Bicycle mechanics, riggers and home users need to cut brake and shift cables, thin steel rope and copper wire with one hand while the other holds the work. Ordinary pliers crush the end, so its strands splay and won't thread through a housing. They want a hand-held wire rope cutter that leaves a clean end, opens by itself and can be locked shut by the thumb of the hand that holds it.

It lives in a toolbag and meets rain, sweat and oil. It is used for some dozens of cuts a week, mostly on bicycle cable, and is not for live wires. Owners keep it for years, so they must be able to take up wear with ordinary spanners.

The maker is a hand tool firm with forging, pressing, machining, welding, heat treatment, plastics moulding and coating. It has regular suppliers of castings, wire goods, fasteners, bearings and packaging.

| Need | Target or limit |
|---|---|
| Steel rope, 1,770 N/mm² wire | 3 mm |
| Copper wire | 4 mm |
| Bicycle cable | 1.2 and 1.6 mm wire; 4 and 5 mm housing |
| Cut end | No strand left or folded over; finest strand 0.2 mm |
| Hand force on 3 mm rope, about 30 mm from the handle ends | 350 N at most |
| Reach over the open handles, at the same place | 110 mm at most |
| Force to hold the handles shut, at the same place | 20 N at most |
| Size when locked | 220 × 65 × 30 mm at most |
| Mass | 320 g at most |
| Wear at the joint | Taken up with ordinary spanners |
| Factory cost | €5 at most |
| Volume | 100,000 a year |

The designer's answer:

## What the rope asks of the hand

A 3 mm rope holds about 4 mm² of steel. At a shear strength of about 1,100 MPa it needs 4 × 1,100 = 4,400 N at the edge. Copper of 4 mm needs about half of that. Rope therefore sets the strength, and 5 mm housing sets the mouth.

I put the cut 10.2 mm from the pivot and the hand at 150 mm. The ratio is 14.7:1, and the hand gives 4,400 × 10.2 / 150 = 299 N before friction.

| Layout | Hand force before friction | What decides |
|---|---|---|
| Two crossed levers, one pivot | 299 N | Chosen: few pieces |
| The same, 220 mm long | 258 N, hand at 174 mm | Open reach grows to about 119 mm |
| Compound levers, doubling the ratio | About 150 N | Hand travel on rope doubles from 52 to 104 mm, beyond one hand; more pivots to pay for |

## A mouth for housing, a trap for rope

Each jaw has a hooked notch with a 1.5 mm root radius, which fits 3 mm rope. At 27° open the hooks stand 5.2 mm apart at the tips. From 23° down they lean towards each other and push the cable to the roots, where leverage is best. The rope is first bitten at about 17°.

The window is nearly shut in the locked pose. Another 3° of squeeze makes the roots overlap by about 0.4 mm, so the last strand parts. There the front blade's straight back meets the nose of handle B. The grips' inner edges are still about 6 mm apart.

The mouth costs reach. Flatter handles would stand 120 mm apart over the hand at 27°. Opening them only 23° would bring the reach down to about 110 mm, but the mouth would shrink to about 4.1 mm and refuse 5 mm housing. I keep 27°. Instead, both handles curve in by 6 mm more at the hand, which gives 120 − 2 × 6 = 108 mm open. That leaves about 6 mm between the grips there at the closing stop, so finger room has to be tried.

## Tool steel only at the head

| Construction | Result |
|---|---|
| Each blade and handle in one 4.5 mm plate | Tool steel nearly 200 mm long, and a narrow edge in the palm |
| Solid handles, 15 × 13 mm | About 190 g each over 125 mm; the pair alone breaks the mass limit |
| 57 mm blades riveted into pressed channels | Chosen: little tool steel, and a 15 mm wide handle |

The cost aim settles this. The blades are O1, 4.5 mm thick and hardened right through to 56 HRC. The cutting wedge is 70°.

The handles are 2 mm C45, 11 mm wide inside and narrowing to a 4.8 mm slot round the tang. At 350 N, bending reaches about 240 MPa at the rim, some 58 mm from the pivot. At the spring's seat the back carries about 180 MPa, which the hole there roughly triples, so the handles are hardened and tempered, to a yield that must exceed 3 × 180 = 540 MPa.

Two rivets 15.8 mm apart hold each tang. The worse one carries 350 × 124 / 15.8 + 175 ≈ 2,900 N. In double shear at 4.1 mm that is 110 MPa.

## A joint that keeps its setting

The bolt carries 4,400 + 300 = 4,700 N. An M6 thread right through the blades would see about 4,700 × 2.25 / 10.7 = 990 MPa in bending at its core, above the yield of class 10.9. I use a plain 7.94 mm shank, where the same sum gives about 230 MPa even across the key flats, and reduce only the end to M6.

Two flats key the bolt in the rear blade, so working the tool can't turn the nut. The nylon-insert nut is set to 0.04 mm of play, well under the finest strand. The flats start 0.5 mm early, which leaves room to take up wear.

## Opening and locking

A coil between the handles gives 79,000 × 0.85⁴ / (8 × 5.25³ × 38) = 0.94 N/mm. It presses with about 16 N open and 40 N at the closing stop. Its free length is nearly 16 times its mean diameter, so bare it would buckle. Two telescoping sleeves guide it and rock on holes in the handles' backs. They still overlap by 9.9 mm when open and have 1.6 mm of stroke left at the closing stop.

A lug on handle A meets a shoulder on the rear blade to end the opening.

The thumb catch hooks under a 2 mm tooth on the front blade. The spring loads it with about 37 × 51 / 22 = 86 N. The tooth is undercut by 8°, so this force draws the catch in. A light squeeze frees it. The pad lies 118 mm ahead of the hand's centre, so one-handed locking has to be tried, and the catch moved back if the thumb falls short.

## Pieces at 100,000 a year

| Piece | Material | Process, and what it asks |
|---|---|---|
| 2 handles | C45 sheet, painted | Blank, press, trim, pierce, harden and temper; one thickness, gentle curves, a long ramp at the nose |
| 2 blades | O1 | Blank, drill, broach, mill, harden, grind; rounded corners and notch roots |
| 2 grips | TPE | Moulded over the handles; draft, and bare walls for the mould to shut on |
| Pivot bolt | 23MnB4, class 10.9 | Cold head, trim flats, roll thread, harden, grind shank |
| 3 plain rivets, 1 catch rivet | 23MnB4 | Cold head; set until they fill their holes |
| Catch | DC01 | Blank, dome and bend, trim, pierce, case harden |
| Outer, inner sleeve | Acetal, PA6 | Injection mould; draft and running clearance |
| Spring | Spring steel | Coil with closed ends |

Dipping the grips would also coat the channel round the sleeves. A 1.1 mm skin on each wall would leave 8.8 mm for a sleeve over 10 mm wide. Moulding keeps that stretch bare, and one mould serves both handles.

The M6 lock nut (ISO 7040), M6 washer (ISO 7089) and M5 wave washer (DIN 137) are bought.

## Putting it together

1. Mould the grips onto the painted handles.
2. Rivet the front blade into handle A with two plain rivets.
3. Rivet the rear blade into handle B with one plain rivet. Add the wave washer and catch, and set the shouldered catch rivet through the second hole.
4. Oil the blades, join the halves with the bolt, and set the play with washer and nut.
5. Assemble spring and sleeves, press the unit short and let its pegs spring into the open handles.

## Check against the brief

| Target | Verdict |
|---|---|
| 3 mm rope | To be tested; I estimate about 1,600 MPa in the front notch root, where fatigue has to be worked out |
| 4 mm copper | To be tested; lower load than rope |
| Cable and housing | 5 mm housing only just enters: the mouth is 5.2 mm at the tips and 5.0 mm at 13 mm from the pivot; cuts to be tested, and the hooks cut back if it jams |
| Clean end | To be tested; 0.04 mm play as set |
| 350 N hand force | To be tested; about 332 N with spring and oiled pivot, perhaps 345 N with bevel thrust |
| 110 mm reach | Not shown: 108 mm at 27°, but the lug's 0.12 mm trim play can add 0.12 × 150 / 13.4 = 1.3 mm, which leaves about 0.7 mm for tolerances; these must be worked out, and the rear blade's shoulder moved to stop the lug sooner if they need more; about 83 mm when rope is first bitten; 94 mm open at mid-grip |
| 20 N to hold shut | Met: 14 N at the closing stop |
| Locked size | Met: 196 × 56 × 25 mm, within 220 × 65 × 30 mm |
| 320 g | Met: 275 g |
| Wear | Met: 10 mm hexagons and 0.5 mm in hand |
| €5 | Not costed, which must be done before release; short blades, pressed handles, one grip mould and standard nuts serve it |

The force margin is thin. A dry pivot would use it up, and a hand centred 133 mm from the pivot needs about 375 N. If the test exceeds 350 N, the shank needs a dry-film lubricant or the notch must move nearer the pivot. Through-hardening holds the edge at 56 HRC so that the body stays tough, which leaves it only a little harder than the wire; its life over years of cuts isn't shown and needs a wear test. The bright blades need oil against rust. The grips in oil and the PA6 sleeve in rain are still to be tried for swelling. Rope of 3 mm is the limit, not daily work.

design.py (build123d, millimetres) builds the pieces and their assembly, and ends with product, the parts list, where each made piece names the folder of its shop programs. Its other words: bodies: what moves as one, the first standing still; joins: how the copies of a body hold; joints: a tree, each at 0 in the pose drawn; after: joints that move first; holds_by: the pair that keeps a setting, or hand, or load; stops: copies that meet at the end of a range; loops: pins that close a linkage; springs: their two ends; order: each copy with the way it comes from, and how far; show: about six seconds of the product at work; stands: false if it is held, hung or bolted down; set: formed after fitting; yearly: how many are made in a year; spec: the ratings, loads, sizes and flows of such a product.

FILE: design.py
"""One-hand wire rope cutter, shut and locked. The pivot is the z axis, the blades shear on z = 0 before LIFT raises the whole, the handles run along +x."""
import functools
import math

from build123d import *


OPEN, SQUEEZE = 27, 3  # swing of the handles, each way from the locked pose
CUT_N, CUT_R, HAND_N, HAND_X = 4400, 10.2, 350, 150  # 3 mm steel rope: force and lever at the edge, and at the grip with friction

# Handles: U channels, drawn as handle B lies; handle A is turned over
SHEET, CHANNEL, UNTRIMMED = 2, 11, 27  # wall, inside width, depth before the rim is trimmed
SLOT_PLAY = 0.15  # on each side of the tang, as pressed; setting the rivets closes it
NOSE_X, NOSE_Y, NOSE_SLOPE = 7.5, 17.8, 15.3  # the straight back of the nose
RAMP_FROM, RAMP_TO = 36.5, 46.6  # the nose widens from the tang's thickness to the channel's
BACK = [(54, 26.7), (69, 23.6), (88, 20.7), (112, 20.3), (135, 18.8), (160, 18.9), (174, 21.3), (182, 24.3)]  # curved in at the hand, for reach
NOSE_EDGE, NOSE_EDGE_ANGLE, NOSE_CORNER_X = 13.4, 62, 27.8  # the front edge: how far from the pivot, which way, where it ends
RIM = [(39.5, 8.2), (47, 11.5), (56, 12.7), (75, 8.4), (88, 7.1), (112, 7.9), (135, 7.9), (156, 8.3), (167, 10.6), (172.8, 16), (174.6, 24),
       (175.2, 30)]  # ends higher than any part of the back
RIVETS = [(18.4, 12.2), (34, 9.9)]
SEAT_X, SEAT_Y, SEAT_HOLE = 51.4, 23.2, 3.6  # a hole in each back takes a sleeve's peg and seats its ball
LUG_R, LUG_ANGLE, LUG_END = 10.2, 48, 18  # lug on handle A that ends the opening

SKIN, GRIP_DRAFT, GRIP_EDGE = 1.1, 0.6, 1.5
GRIP_X, GRIP_SLANT, GRIP_LIP = 49.5, 10, 0.6
LINING_X = 55.2  # the channel is bare inside up to here, round the sleeves
PINS_X, PIN_SEAT_D = (105, 160), 8  # two more holes in the back, bare inside, where the mould's shouldered pins hold the handle
DRIP_X, DRIP_Y, DRIP_D, DRIP_ROOT, DRIP_L = 177.3, 20.8, 2.6, 3.6, 3.2

# Blades, drawn as the front one lies; the rear one is turned over
BLADE, BLADE_HRC = 4.5, 56
HEAD, TIP_ANGLE, TIP_R = Vector(-0.9, -3.8), 166, 4.5  # centre of the round head, where its tip turns in, how tightly
FRONT_V, REAR_V = (23.5, 2.65, 23), (0, 1.55, 10)  # the hook's angle and offset, the flank's angle; open they take 5 mm housing
FLANK, ROOT_R, EDGE_ANGLE = 8.6, 1.5, 70  # the flank's distance from the pivot; the root, which fits 3 mm rope; the cutting wedge
FACET, FACET_WAY, FACET_ANGLE = 12.6, 23, 30  # the hook's tip is thinned beyond this distance from the pivot
SHOULDER, HEEL_X = Vector(5.6, -15), 21.5
STOP_X, HEAD_ROOM = 13, 0.3  # the back bears on the other handle's nose from here to the heel; the round head keeps clear of it
TOOTH, TOOTH_DEPTH, TOOTH_R = Vector(22.1, 0.5), 2, 0.3  # where the catch bears on the front blade's heel
UNDERCUT = 8  # of the tooth, so that the spring draws the catch in
TANG_Y, TANG_END, LUG_ROOM = -4.3, Vector(40, -8.6), 0.6

# Catch
CATCH_T, CATCH_R, CATCH_GAP, FINGER, FINGER_L = 1.5, 5, 0.7, 2.6, 2.6
PAD, PAD_RIM, PAD_D, PAD_RISE = Vector(31.9, 8.4), 6, 10.6, 1.8
TRIM_PLAY = 0.12  # at the trimmed edges of finger and lug
TAB, TAB_BEND = 2.4, 0.75  # the finger's tip is bent down this far
CATCH_SWING = 12.7  # until that tip meets the edge of handle B

# Rivets and pivot
RIVET_D, RIVET_HOLE = 4, 4.1  # setting swells the shank until it fills its holes
RIVET_HEAD, RIVET_RISE, CATCH_HEAD, CATCH_RISE, HEAD_RIM = 5.4, 1.15, 6, 1.5, 0.2
STEP_D, CATCH_HOLE = 5, 5.2  # the catch turns on its rivet's step
BOLT_D, BOLT_PITCH, BOLT_L, END_PLAY = 6, 1, 19, 0.04  # ISO metric M6; the nut's setting leaves the blades this much play
PIVOT_D, PIVOT_L, PIVOT_PLAY = 8, 8.2, 0.06  # the bolt's plain shank, through both blades
KEY_AF, KEY_PLAY, TAKE_UP = 7, 0.12, 0.5  # two flats key it in the rear blade; they start early, so that the nut can take up wear
BOLT_AF, BOLT_HEAD, FLANGE_D, FLANGE_RIM, FLANGE_T, INDENT_D, INDENT = 10, 6, 14, 1.1, 1.8, 8, 0.5
NUT_AF, NUT_HEX, NUT_H = 10, 5.2, 7  # ISO 7040 M6, with a nylon insert
NUT_WASHER_BORE, NUT_WASHER_D, NUT_WASHER_T = 6.4, 12, 1.6  # ISO 7089 M6
WASHER_BORE, WASHER_D, WASHER_T = 5.3, 10, 0.5  # DIN 137 A M5, drawn flat; it stands 1 high when free

# Spring unit: (r, z) from the centre of each ball nose
BALL_R, PEG_D, PEG_L, TAPER, SLEEVE_EDGE = 2.3, 2.2, 3.5, 0.009, 0.3
OUTER_SKIN = [(5.1, 2.2), (5.21, 14.7), (6.05, 17.2), (6.1, 18.7), (6.54, 19.5), (6.6, 24.9), (6.1, 24.9), (6, 30.7), (5.65, 30.7), (5.63, 31.9),
              (5.39, 31.9), (5.32, 39.5), (5, 40)]  # the chamfered mouth leads it into handle A's channel
OUTER_BORE, SPRING_FLOOR, POCKET_TOP, POCKET_GRIP = 8.45, 1.7, 3.1, 0.08  # a tight pocket in each sleeve grips an end coil, so the unit hangs together
INNER_L, INNER_D, INNER_BORE, COLLAR_D, COLLAR_L = 39, 8.2, 6.25, 9.4, 2.1  # the sleeves overlap when open, and stay off each other's floors at the closing stop
SPRING_D, SPRING_WIRE, SPRING_COILS, SPRING_FREE = 6.1, 0.85, 38, 82.5

SLOT = BLADE + 2 * SLOT_PLAY
NOSE_T = SLOT + 2 * SHEET
NOSE_Z = SLOT_PLAY + SHEET  # the front of handle B's nose
CATCH_Z = NOSE_Z + CATCH_GAP
FINGER_TIP = -TOOTH_DEPTH / 2
TOOTH_WAY = (TOOTH - Vector(RIVETS[0])).normalized().rotate(Axis.Z, 90 - UNDERCUT)
SPRING_L = 2 * (SEAT_Y - SPRING_FLOOR)
THREAD_FROM, KEY_FROM = PIVOT_L + 1.5 * BOLT_PITCH, BLADE - TAKE_UP  # below the flange
LIFT = BOLT_L - BLADE - END_PLAY  # brings the bolt's tip to the floor
UP = (0, 0, 1)


def polar(r, angle):
    return Vector(r, 0).rotate(Axis.Z, angle)


def on_line(distance, angle, x):
    """The point at x on the line that passes the pivot at that distance, in the direction of that angle."""
    normal = polar(1, angle)
    return Vector(x, (distance - x * normal.X) / normal.Y)


def corners(*points, close=False):
    """A polyline from (point, corner radius) pairs."""
    return FilletPolyline([p for p, _ in points], radius=[r for _, r in (points if close else points[1:-1])], close=close)


def beside(line, distance):
    """A smooth line at that distance to the right of another."""
    return Edge.make_spline([line @ (k / 50) + (line % (k / 50)).rotate(Axis.Z, -90) * distance for k in range(51)])


def turned(*points):
    """A solid of revolution through (r, z)."""
    with BuildPart() as solid:
        with BuildSketch(Plane.XZ):
            Polygon(*points, align=None)
        revolve()
    return solid.part


def nose_back(x):
    return Vector(x, NOSE_Y + (x - NOSE_X) * math.tan(math.radians(NOSE_SLOPE)))


@functools.cache
def back_line():
    """The outside of a handle's back, from the end of the nose to past the tip."""
    return Edge.make_spline([nose_back(RAMP_FROM), *map(Vector, BACK)], [polar(1, NOSE_SLOPE), polar(1, 23)], scale=False)


def back_at(x):
    return back_line().intersect(Plane.YZ.offset(x))[0].center()


def rim_line():
    """The open edge of the channel, behind the nose."""
    return Edge.make_spline([Vector(p) for p in RIM], [polar(1, 33), polar(1, 84)], scale=False)


def section(back, grow, widened=1, draft=0):
    """The room in the channel at that point of its back, grown all round."""
    width = SLOT + (CHANNEL - SLOT) * widened
    root = Vector(SHEET + width / 2, 0) + polar(width / 2 + grow, 90 + draft)
    rim = root + polar(UNTRIMMED - width / 2 - grow / 4, draft)
    with BuildSketch(Plane(back + (0, 0, (widened - 1) * BLADE / 2), x_dir=(0, -1, 0), z_dir=(1, 0, 0))) as room:
        with BuildLine():
            Polyline(root, rim, (rim.X, -rim.Y), (root.X, -root.Y))
            ThreePointArc(root, (SHEET - grow, 0), (root.X, -root.Y))
        make_face()
    return room.sketch.face()


def wave(grow, draft=0):
    """The room in the channel from the ramp to past the tip, grown all round."""
    start = back_at(RAMP_TO)
    return Solid.sweep(section(start, grow, draft=draft), back_line().trim(start, 1))


@functools.cache
def channel(grow):
    """The room in a whole handle (grow = 0), or its outside (grow = SHEET)."""
    steps = [k / 6 for k in range(7)]
    nose = section(nose_back(RAMP_FROM), grow, widened=0)
    ramp = [section(back_at(RAMP_FROM + s * (RAMP_TO - RAMP_FROM)), grow, s * s * (3 - 2 * s)) for s in steps]
    with BuildPart() as body:
        extrude(nose, RAMP_FROM, dir=polar(-1, NOSE_SLOPE))
        loft(ramp)
        add(wave(grow))
    return body.part


@functools.cache
def handle_shell():
    with BuildPart() as shell:
        with BuildSketch():
            with BuildLine():
                add(rim_line())
                front = [(on_line(NOSE_EDGE, NOSE_EDGE_ANGLE, x), 2) for x in (NOSE_X, NOSE_CORNER_X)]
                corners((RIM[-1], 0), ((NOSE_X, RIM[-1][1]), 0), *front, (RIM[0], 0))
            make_face()
        extrude(amount=CHANNEL, both=True)
        add(channel(SHEET), mode=Mode.INTERSECT)
        add(channel(0), mode=Mode.SUBTRACT)
    return shell.part


def lug_outline():
    with BuildSketch() as lug:
        with BuildLine():
            corners((polar(16, LUG_ANGLE), 0), (polar(LUG_R, LUG_ANGLE), 0.8), (on_line(NOSE_EDGE, NOSE_EDGE_ANGLE, LUG_END), 0), close=True)
        make_face()
    return lug.face()


def through_back(d, places):
    """Round pins through the channel's back, at these x."""
    return [Pos(x, back_at(x).Y - SHEET) * Rot(90, 0, 0) * Solid.make_cylinder(d / 2, CHANNEL, Plane.XY.offset(-CHANNEL / 2)) for x in places]


def make_handle(lug=False):
    with BuildPart() as handle:
        add(handle_shell())
        if lug:
            extrude(Pos(0, 0, SLOT_PLAY) * lug_outline(), SHEET, dir=UP)
        with Locations(*RIVETS):
            Hole(RIVET_HOLE / 2)
        add(through_back(SEAT_HOLE, (SEAT_X, *PINS_X)), mode=Mode.SUBTRACT)
    return handle.part


@functools.cache
def grip_solid():
    """The grip, before the handle's room is taken out of it."""
    with BuildPart() as grip:
        with BuildSketch():
            with BuildLine():
                rim = add(beside(rim_line(), SKIN)).edge()
                Polyline(rim @ 1, rim @ 1 + (0, 5), ((rim @ 0).X, (rim @ 1).Y + 5), rim @ 0)
            make_face()
        extrude(amount=CHANNEL, both=True)
        add(wave(SHEET + SKIN, GRIP_DRAFT), mode=Mode.INTERSECT)
        add(wave(-SKIN, GRIP_DRAFT), mode=Mode.SUBTRACT)
        fillet([e for e in faces().filter_by(GeomType.EXTRUSION).edges() if e.length > CHANNEL / 2], GRIP_EDGE)
        split(bisect_by=Plane(back_at(GRIP_X), z_dir=polar(1, GRIP_SLANT)))
        fillet(faces().filter_by(GeomType.PLANE).sort_by(Axis.X)[0].edges(), GRIP_LIP)
        with BuildSketch(Pos(DRIP_X, DRIP_Y) * Plane.XY):
            with BuildLine():
                tip = CenterArc((0, 0), DRIP_D / 2, 0, 87)
                flare = TangentArc(tip @ 1, (-DRIP_L, DRIP_ROOT / 2), tangent=tip % 1)
                Polyline(flare @ 1, (-DRIP_L, 0), tip @ 0)
            make_face()
        revolve(axis=Axis((0, DRIP_Y, 0), (1, 0, 0)))
    return grip.part


def make_grip():
    with BuildPart() as grip:
        add(grip_solid())
        add(wave(0.2).split(Plane.YZ.offset(LINING_X), Keep.BOTTOM), mode=Mode.SUBTRACT)
        add([pin & wave(0.2) for pin in through_back(PIN_SEAT_D, PINS_X)], mode=Mode.SUBTRACT)
        add(handle_shell(), mode=Mode.SUBTRACT)
    return grip.part


def heel(along, across):
    """A point by the heel's tooth: along the face that the catch bears on, and off that face."""
    return TOOTH + TOOTH_WAY * along + TOOTH_WAY.rotate(Axis.Z, -90) * across


def notch_corners(front, inset=0):
    """Hook end, root and flank end of the V on the shearing face, or of a V that far inside it."""
    hook, offset, flank = FRONT_V if front else REAR_V
    hook_line = Axis(polar(offset - inset, hook + 90), polar(1, hook))
    root = hook_line.intersect(Axis(polar(-FLANK - inset, flank), polar(1, flank + 90)))
    return root - polar(13, hook), root, root + polar(18, flank - 90)


def notch(front, inset=0, radius=ROOT_R):
    tip, root, foot = notch_corners(front, inset)
    with BuildSketch() as vee:
        with BuildLine():
            corners((root, radius), (tip, 0), ((tip.X, foot.Y), 0), (foot, 0), close=True)
        make_face()
    return vee.face()


def blade_outline(front):
    """A blade without its notch. The straight back meets the other handle's nose at the end of the cut."""
    back = NOSE_EDGE_ANGLE - SQUEEZE
    radius = NOSE_EDGE - HEAD_ROOM - HEAD.dot(polar(1, back))
    neck, end = (Vector(x, SHEET + BLADE / 2 - nose_back(x).Y) for x in (NOSE_X - 0.5, TANG_END.X))
    with BuildSketch() as outline:
        with BuildLine():
            head = CenterArc(HEAD, radius, back, TIP_ANGLE - back)
            tip = JernArc(head @ 1, head % 1, TIP_R, 80)
            edge = [(head @ 0, 0), (on_line(NOSE_EDGE, back, STOP_X), 30), (on_line(NOSE_EDGE, back, HEEL_X), 3)]
            if front:  # the floor under the tooth runs along the heel's travel, so that a squeeze leaves the catch in
                root = heel(-TOOTH_DEPTH / 2, 0)
                edge += [(heel(TOOTH_DEPTH / 2, 0), TOOTH_R), (root, TOOTH_R), ((root.X, TANG_Y), 1.5)]
            else:
                edge += [((27, TANG_Y), 3)]
            tang = [((33.5, TANG_Y), 4), (TANG_END, 4), (end, 3), (neck, 2), (SHOULDER, 1.5), ((0, SHOULDER.Y), 8)]
            corners(*edge, *tang, ((-6, -10), 0), (tip @ 1, 0))
        make_face()
        if not front:  # the lug swings in this recess, up to the shoulder at its end
            with BuildLine():
                stop, floor = LUG_ANGLE + OPEN + math.degrees(TRIM_PLAY / NOSE_EDGE), LUG_R - LUG_ROOM
                corners((polar(20, stop), 0), (polar(floor, stop), 1), (polar(floor, LUG_ANGLE - SQUEEZE), 10),
                        (on_line(NOSE_EDGE, back, LUG_END + 2), 0), close=True)
            make_face(mode=Mode.SUBTRACT)
    return outline.face()


def pivot_hole(front):
    with BuildSketch() as hole:
        Circle(PIVOT_D / 2)
        if not front:
            Rectangle(KEY_AF, 2 * PIVOT_D, mode=Mode.INTERSECT)
    return hole.face()


def make_blade(front):
    with BuildPart() as blade:
        extrude(blade_outline(front), BLADE, dir=UP)
        extrude(notch(front), BLADE, dir=UP, taper=EDGE_ANGLE - 90, mode=Mode.SUBTRACT)
        split(bisect_by=Plane(Rot(0, 0, FACET_WAY) * Pos(-FACET, 0, BLADE) * Rot(0, -FACET_ANGLE, 0)), keep=Keep.BOTTOM)
        extrude(pivot_hole(front), BLADE, dir=UP, mode=Mode.SUBTRACT)
        with Locations([(x, -y) for x, y in RIVETS]):
            Hole(RIVET_HOLE / 2)
    return blade.part


def pad(grow):
    """The ball whose cap is the thumb pad: its top (grow = 0) or its hollow (grow = -CATCH_T)."""
    radius = (PAD_D**2 / 4 + PAD_RISE**2) / (2 * PAD_RISE)
    return Pos(PAD.X, PAD.Y, CATCH_T + PAD_RISE - radius) * Solid.make_sphere(radius + grow)


def catch_outline():
    """The catch without its finger."""
    eye = Vector(RIVETS[0])
    top = math.degrees(math.atan2((PAD - eye).Y, (PAD - eye).X) + math.acos((CATCH_R - PAD_RIM) / (PAD - eye).length))
    throat = FINGER_TIP + FINGER_L
    with BuildSketch() as outline:
        with BuildLine():
            small, large = CenterArc(eye, CATCH_R, top, 222 - top), CenterArc(PAD, PAD_RIM, top, -60 - top)
            Line(small @ 0, large @ 0)
            corners((large @ 1, 0), (heel(throat, FINGER), 0), (heel(throat, -3), 2), (small @ 1, 0))
        make_face()
    return outline.face()


def finger_plane(across):
    """Upright, along the finger, from the outside of its tip."""
    return Plane(heel(FINGER_TIP, across), x_dir=TOOTH_WAY, z_dir=TOOTH_WAY.rotate(Axis.Z, -90))


def make_catch():
    with BuildPart() as catch:
        extrude(catch_outline(), CATCH_T, dir=UP)
        with BuildSketch(finger_plane(TRIM_PLAY)):
            with BuildLine():
                corners(((0, -TAB), 0), ((0, CATCH_T), CATCH_T + TAB_BEND), ((FINGER_L, CATCH_T), 0), ((FINGER_L, 0), 0),
                        ((CATCH_T, 0), TAB_BEND), ((CATCH_T, -TAB), 0), close=True)
            make_face()
        extrude(amount=FINGER - TRIM_PLAY)
        with BuildSketch(Plane(heel(FINGER_TIP, TRIM_PLAY), x_dir=TOOTH_WAY, z_dir=UP)):  # its corner clears the root of the tooth
            RegularPolygon(TOOTH_R, 4)
        extrude(amount=TAB, both=True, mode=Mode.SUBTRACT)
        add(pad(0).split(Plane.XY.offset(CATCH_T)))
        add(pad(-CATCH_T), mode=Mode.SUBTRACT)
        with Locations(RIVETS[0]):
            Hole(CATCH_HOLE / 2)
    return catch.part


def dome(d, rise):
    """A rivet head that stands on z = 0."""
    with BuildPart() as head:
        with BuildSketch(Plane.XZ):
            with BuildLine():
                Polyline((0, rise), (0, 0), (d / 2, 0), (d / 2, HEAD_RIM))
                TangentArc((0, rise), (d / 2, HEAD_RIM), tangent=(1, 0))
            make_face()
        revolve()
    return head.part


def make_rivet(stepped=False, tail=0):
    """As set, with the first wall's face at z = 0; with a tail, as it is before setting."""
    with BuildPart() as rivet:
        with BuildSketch():
            Circle((RIVET_D if tail else RIVET_HOLE) / 2)
        extrude(amount=-NOSE_T - tail)
        if stepped:
            with BuildSketch():
                Circle(STEP_D / 2)
            extrude(amount=CATCH_GAP + CATCH_T)
        add(Pos(0, 0, CATCH_GAP + CATCH_T) * dome(CATCH_HEAD, CATCH_RISE) if stepped else dome(RIVET_HEAD, RIVET_RISE))
        if not tail:
            add(Pos(0, 0, -NOSE_T) * Rot(180, 0, 0) * dome(RIVET_HEAD, RIVET_RISE))
    return rivet.part


def bolt_shank(thread, stock=0):
    """(r, z) from the tip over the thread and its run-out to the plain shank."""
    neck, plain = (BOLT_D - 0.65 * BOLT_PITCH) / 2, (PIVOT_D - PIVOT_PLAY) / 2 + stock
    return [(0, -BOLT_L), (neck - 0.4, -BOLT_L), (thread, 0.7 - BOLT_L), (thread, -THREAD_FROM), (neck, 0.2 - THREAD_FROM), (neck, -0.3 - PIVOT_L),
            (plain - 0.4, -PIVOT_L), (plain, 0.4 - PIVOT_L), (plain, 0)]


def bolt_head():
    """(r, z) over the flange and the hexagon's corners to the indent."""
    corner = BOLT_AF / math.sqrt(3) - 0.05
    return [(FLANGE_D / 2, 0), (FLANGE_D / 2, FLANGE_RIM), (corner, FLANGE_T), (corner, BOLT_HEAD - 0.7), (BOLT_AF / 2 - 0.2, BOLT_HEAD),
            (INDENT_D / 2, BOLT_HEAD), (INDENT_D / 2 - 0.3, BOLT_HEAD - INDENT), (0, BOLT_HEAD - INDENT)]


def make_bolt():
    with BuildPart() as bolt:
        add(turned(*bolt_shank(BOLT_D / 2), *bolt_head()))
        with BuildSketch(Plane.XY.offset(FLANGE_T)):
            Circle(FLANGE_D / 2)
            RegularPolygon(BOLT_AF / 2, 6, major_radius=False, mode=Mode.SUBTRACT)
        extrude(amount=BOLT_HEAD, mode=Mode.SUBTRACT)
        with BuildSketch(Plane.XY.offset(-KEY_FROM)):
            Circle(PIVOT_D / 2)
            Rectangle(KEY_AF - KEY_PLAY, PIVOT_D + 1, mode=Mode.SUBTRACT)
        extrude(amount=-PIVOT_L, mode=Mode.SUBTRACT)
    return bolt.part


def make_nut():
    flat = NUT_AF / 2
    with BuildPart() as nut:
        with BuildSketch():
            RegularPolygon(flat, 6, major_radius=False)
        extrude(amount=NUT_HEX)
        add(turned((0, 0), (flat, 0), (flat + 1, 0.8), (flat + 1, NUT_HEX - 0.8), (flat, NUT_HEX), (0, NUT_HEX)), mode=Mode.INTERSECT)
        add(turned((0, NUT_HEX), (flat - 0.3, NUT_HEX), (flat - 1, NUT_H), (0, NUT_H)))
        Hole(BOLT_D / 2)
    return nut.part


def make_tube(outside, inside, length):
    with BuildPart() as tube:
        with BuildSketch():
            Circle(outside / 2)
            Circle(inside / 2, mode=Mode.SUBTRACT)
        extrude(amount=length)
    return tube.part


def make_sleeve(*wall, rounded=()):
    """A cup along z on a cored ball nose with a peg. Its wall runs from the nose to the mouth and back inside."""
    peg, pocket = PEG_D / 2, (SPRING_D - POCKET_GRIP) / 2
    with BuildPart() as sleeve:
        with BuildSketch(Plane.XZ):
            with BuildLine():
                ball = RadiusArc((peg, -math.sqrt(BALL_R**2 - peg**2)), (BALL_R, 0), -BALL_R)
                Polyline(ball @ 1, *wall, (pocket, POCKET_TOP - 0.2), (pocket, SPRING_FLOOR), (1.6, SPRING_FLOOR), (0.7, -0.6), (0, -0.6),
                         (0, -PEG_L), (peg - 0.4, -PEG_L), (peg - 0.02, 0.4 - PEG_L), ball @ 0)
            make_face()
            fillet([vertices().sort_by_distance(p)[0] for p in (ball @ 0, ball @ 1, *rounded)], SLEEVE_EDGE)
        revolve()
    return sleeve.part


def stretch(swing):
    """How much further apart the two seats are at that swing of the handles."""
    return 2 * (Vector(SEAT_X, SEAT_Y).rotate(Axis.Z, swing / 2).Y - SEAT_Y)


def make_outer_sleeve():
    length = OUTER_SKIN[-1][1]
    mouth = (OUTER_BORE / 2 + TAPER * (length - POCKET_TOP), length)
    bore = [mouth, (OUTER_BORE / 2, POCKET_TOP), (INNER_BORE / 2, POCKET_TOP)]
    return make_sleeve(*OUTER_SKIN, *bore, rounded=(bore[1], OUTER_SKIN[0], OUTER_SKIN[6], OUTER_SKIN[7]))


def make_inner_sleeve():
    collar = [(COLLAR_D / 2 - 0.02, COLLAR_L - 0.7), (COLLAR_D / 2, COLLAR_L), (INNER_D / 2 + TAPER * (INNER_L - COLLAR_L), COLLAR_L)]
    lip = [(INNER_D / 2, INNER_L), (INNER_BORE / 2 + TAPER * (INNER_L - POCKET_TOP), INNER_L)]
    return make_sleeve(*collar, *lip, (INNER_BORE / 2, POCKET_TOP), rounded=lip)

if __name__ == "__main__":
    up = Pos(0, 0, LIFT)
    over = up * Rot(180, 0, 0)
    grip, rivet = make_grip(), make_rivet()
    seat_b, seat_a = up * Pos(SEAT_X, SEAT_Y) * Rot(90, 0, 0), up * Pos(SEAT_X, -SEAT_Y) * Rot(-90, 0, 0)
    assembly = Compound(children=[
        up * make_handle(),  # Handle B-1
        over * make_handle(lug=True),  # Handle A-1
        up * grip,  # Grip-1
        over * grip,  # Grip-2
        up * make_blade(front=True),  # Front blade-1
        over * make_blade(front=False),  # Rear blade-1
        *[up * Pos(x, -y, BLADE + NOSE_Z) * rivet for x, y in RIVETS],  # Rivet
        up * Pos(*RIVETS[1], NOSE_Z) * rivet,  # Rivet-3
        up * Pos(*RIVETS[0], NOSE_Z) * make_rivet(stepped=True),  # Catch rivet-1
        up * Pos(*RIVETS[0], CATCH_Z - WASHER_T) * make_tube(WASHER_D, WASHER_BORE, WASHER_T),  # Wave washer-1
        up * Pos(0, 0, CATCH_Z) * make_catch(),  # Catch-1
        up * Pos(0, 0, BLADE + END_PLAY) * make_bolt(),  # Pivot bolt-1
        over * Pos(0, 0, BLADE) * make_tube(NUT_WASHER_D, NUT_WASHER_BORE, NUT_WASHER_T),  # Washer-1
        over * Pos(0, 0, BLADE + NUT_WASHER_T) * make_nut(),  # Lock nut-1
        seat_b * make_outer_sleeve(),  # Outer sleeve-1
        seat_a * make_inner_sleeve(),  # Inner sleeve-1
        seat_b * Pos(0, 0, SPRING_FLOOR) * make_tube(SPRING_D, SPRING_D - 2 * SPRING_WIRE, SPRING_L),  # Spring-1
    ])

product = {
    "name": "Wire rope cutter",
    "yearly": 100000,
    "pieces": {
        "Handle A": {"folder": "handle_a", "material": "steel C45", "finish": "black paint"},
        "Handle B": {"folder": "handle_b", "material": "steel C45", "finish": "black paint"},
        "Grip": {"folder": "grip", "material": "TPE", "finish": "#d8141c plastic"},
        "Front blade": {"folder": "front_blade", "material": "tool steel O1", "finish": "bright steel"},
        "Rear blade": {"folder": "rear_blade", "material": "tool steel O1", "finish": "bright steel"},
        "Rivet": {"folder": "rivet", "material": "bolt steel 23MnB4", "finish": "blackened steel", "set": True},
        "Catch rivet": {"folder": "catch_rivet", "material": "bolt steel 23MnB4", "finish": "blackened steel", "set": True},
        "Catch": {"folder": "catch", "material": "steel DC01", "finish": "blackened steel"},
        "Pivot bolt": {"folder": "pivot_bolt", "material": "bolt steel 23MnB4", "finish": "blackened steel",
                       "threads": [{"male": True, "d": BOLT_D, "pitch": BOLT_PITCH, "from": [0, 0, -BOLT_L], "to": [0, 0, -THREAD_FROM]}]},
        "Outer sleeve": {"folder": "outer_sleeve", "material": "acetal (POM)", "finish": "black plastic"},
        "Inner sleeve": {"folder": "inner_sleeve", "material": "PA6", "finish": "black plastic"},
        "Spring": {"folder": "spring", "material": "spring steel", "finish": "blackened steel"},
        "Lock nut": {"bought": "ISO7040 M6", "finish": "blackened steel"},
        "Washer": {"bought": "ISO7089 M6", "finish": "blackened steel"},
        "Wave washer": {"bought": "DIN137 M5", "finish": "blackened steel"},
    },
    "bodies": {
        "handle B": ["Handle B-1"],
        "handle A": ["Handle A-1", "Grip-2", "Front blade-1", "Rivet-1", "Rivet-2"],
        "catch": ["Catch-1"],
        "outer sleeve": ["Outer sleeve-1", "Spring-1"],
        "inner sleeve": ["Inner sleeve-1"],
    },
    "joins": [
        ["Grip-1", "Handle B-1", "overmould"], ["Grip-2", "Handle A-1", "overmould"],
        ["Rivet-1", "Handle A-1", "stake"], ["Rivet-2", "Handle A-1", "stake"],
        ["Rivet-3", "Handle B-1", "stake"], ["Catch rivet-1", "Handle B-1", "stake"],
    ],
    "joints": [
        {"name": "jaws", "type": "hinge", "on": "handle B", "moves": "handle A", "at": [0, 0, LIFT], "axis": [0, 0, -1],
         "range": [-SQUEEZE, OPEN], "after": {"catch": CATCH_SWING}},
        {"name": "catch", "type": "hinge", "on": "handle B", "moves": "catch", "at": [*RIVETS[0], LIFT + CATCH_Z], "axis": [0, 0, 1],
         "range": [0, CATCH_SWING], "after": {"jaws": -SQUEEZE / 2}, "holds_by": ["Wave washer-1", "Catch-1"]},
        {"name": "rock", "type": "hinge", "on": "handle B", "moves": "outer sleeve", "at": [SEAT_X, SEAT_Y, LIFT], "axis": [0, 0, -1],
         "range": [-SQUEEZE / 2, OPEN / 2]},  # a ball on the edge of a hole, held there by its peg and the spring
        {"name": "telescope", "type": "slide", "on": "outer sleeve", "moves": "inner sleeve", "at": [SEAT_X, 0, LIFT], "axis": [0, -1, 0],
         "range": [stretch(-SQUEEZE), stretch(OPEN)]},
    ],
    "loops": [{"between": ["inner sleeve", "handle A"], "type": "ball", "at": [SEAT_X, -SEAT_Y, LIFT], "axis": [0, 0, 1]}],
    "stops": [
        {"joint": "jaws", "at": -SQUEEZE, "between": ["Front blade-1", "Handle B-1"]},
        {"joint": "jaws", "at": OPEN, "between": ["Handle A-1", "Rear blade-1"]},
        {"joint": "catch", "at": 0, "between": ["Catch-1", "Front blade-1"]},
        {"joint": "catch", "at": CATCH_SWING, "between": ["Catch-1", "Handle B-1"]},
    ],
    "springs": [{"copy": "Spring-1", "from": ["outer sleeve", [SEAT_X, SPRING_L / 2, LIFT]], "to": ["inner sleeve", [SEAT_X, -SPRING_L / 2, LIFT]]}],
    "order": [
        {"put": ["Handle B-1"]},
        {"put": ["Grip-1"], "from": [1, 0, 0], "travel": 130},  # both grips are moulded on in place, not pushed on
        {"put": ["Rear blade-1"], "from": [0, -1, 0], "travel": 45},
        {"put": ["Rivet-3"], "from": [0, 0, 1], "travel": 15},
        {"put": ["Wave washer-1"], "from": [0, 0, 1], "travel": 10},
        {"put": ["Catch-1"], "from": [0, 0, 1], "travel": 10},
        {"put": ["Catch rivet-1"], "from": [0, 0, 1], "travel": 15},
        {"group": "front half", "steps": [
            {"put": ["Handle A-1"]},
            {"put": ["Grip-2"], "from": [1, 0, 0], "travel": 130},
            {"put": ["Front blade-1"], "from": [0, 1, 0], "travel": 45},
            {"put": ["Rivet-1", "Rivet-2"], "from": [0, 0, 1], "travel": 15}]},
        {"put": ["@front half"], "from": [0, 0, 1], "travel": 25},
        {"put": ["Pivot bolt-1"], "from": [0, 0, 1], "travel": 25},
        {"put": ["Washer-1"], "from": [0, 0, -1], "travel": 12},
        {"put": ["Lock nut-1"], "from": [0, 0, -1], "travel": 12},
        {"group": "spring unit", "steps": [
            {"put": ["Outer sleeve-1"]},
            {"put": ["Spring-1"], "from": [0, -1, 0], "travel": 45},
            {"put": ["Inner sleeve-1"], "from": [0, -1, 0], "travel": 45}]},
        {"put": ["@spring unit"], "from": [0, 0, 1], "travel": 25},  # with the handles open: pressed short, tipped in, and let spring into its holes
    ],
    "show": [
        {"move": {"jaws": -SQUEEZE / 2}, "seconds": 0.3},
        {"move": {"catch": CATCH_SWING}, "seconds": 0.6},
        {"move": {"jaws": OPEN}, "seconds": 0.9},
        {"move": {"jaws": -SQUEEZE}, "seconds": 1.2},
        {"move": {"jaws": OPEN}, "seconds": 0.9},
        {"move": {"jaws": -SQUEEZE / 2}, "seconds": 1.2},
        {"move": {"catch": 0}, "seconds": 0.6},
        {"move": {"jaws": 0}, "seconds": 0.3},
    ],
    "stands": False,
    "spec": {
        "size": [196, 56, 25], "grams": 275,
        "work": [{"drive": "jaws", "by": "hand", "out": "jaws", "travel": OPEN + SQUEEZE, "newtons": CUT_N * CUT_R}],  # N mm about the pivot
        "loads": [{"on": "Grip-2", "newtons": HAND_N, "way": [0, 1, 0], "at": [HAND_X, -19.5, LIFT]}],
    },
}
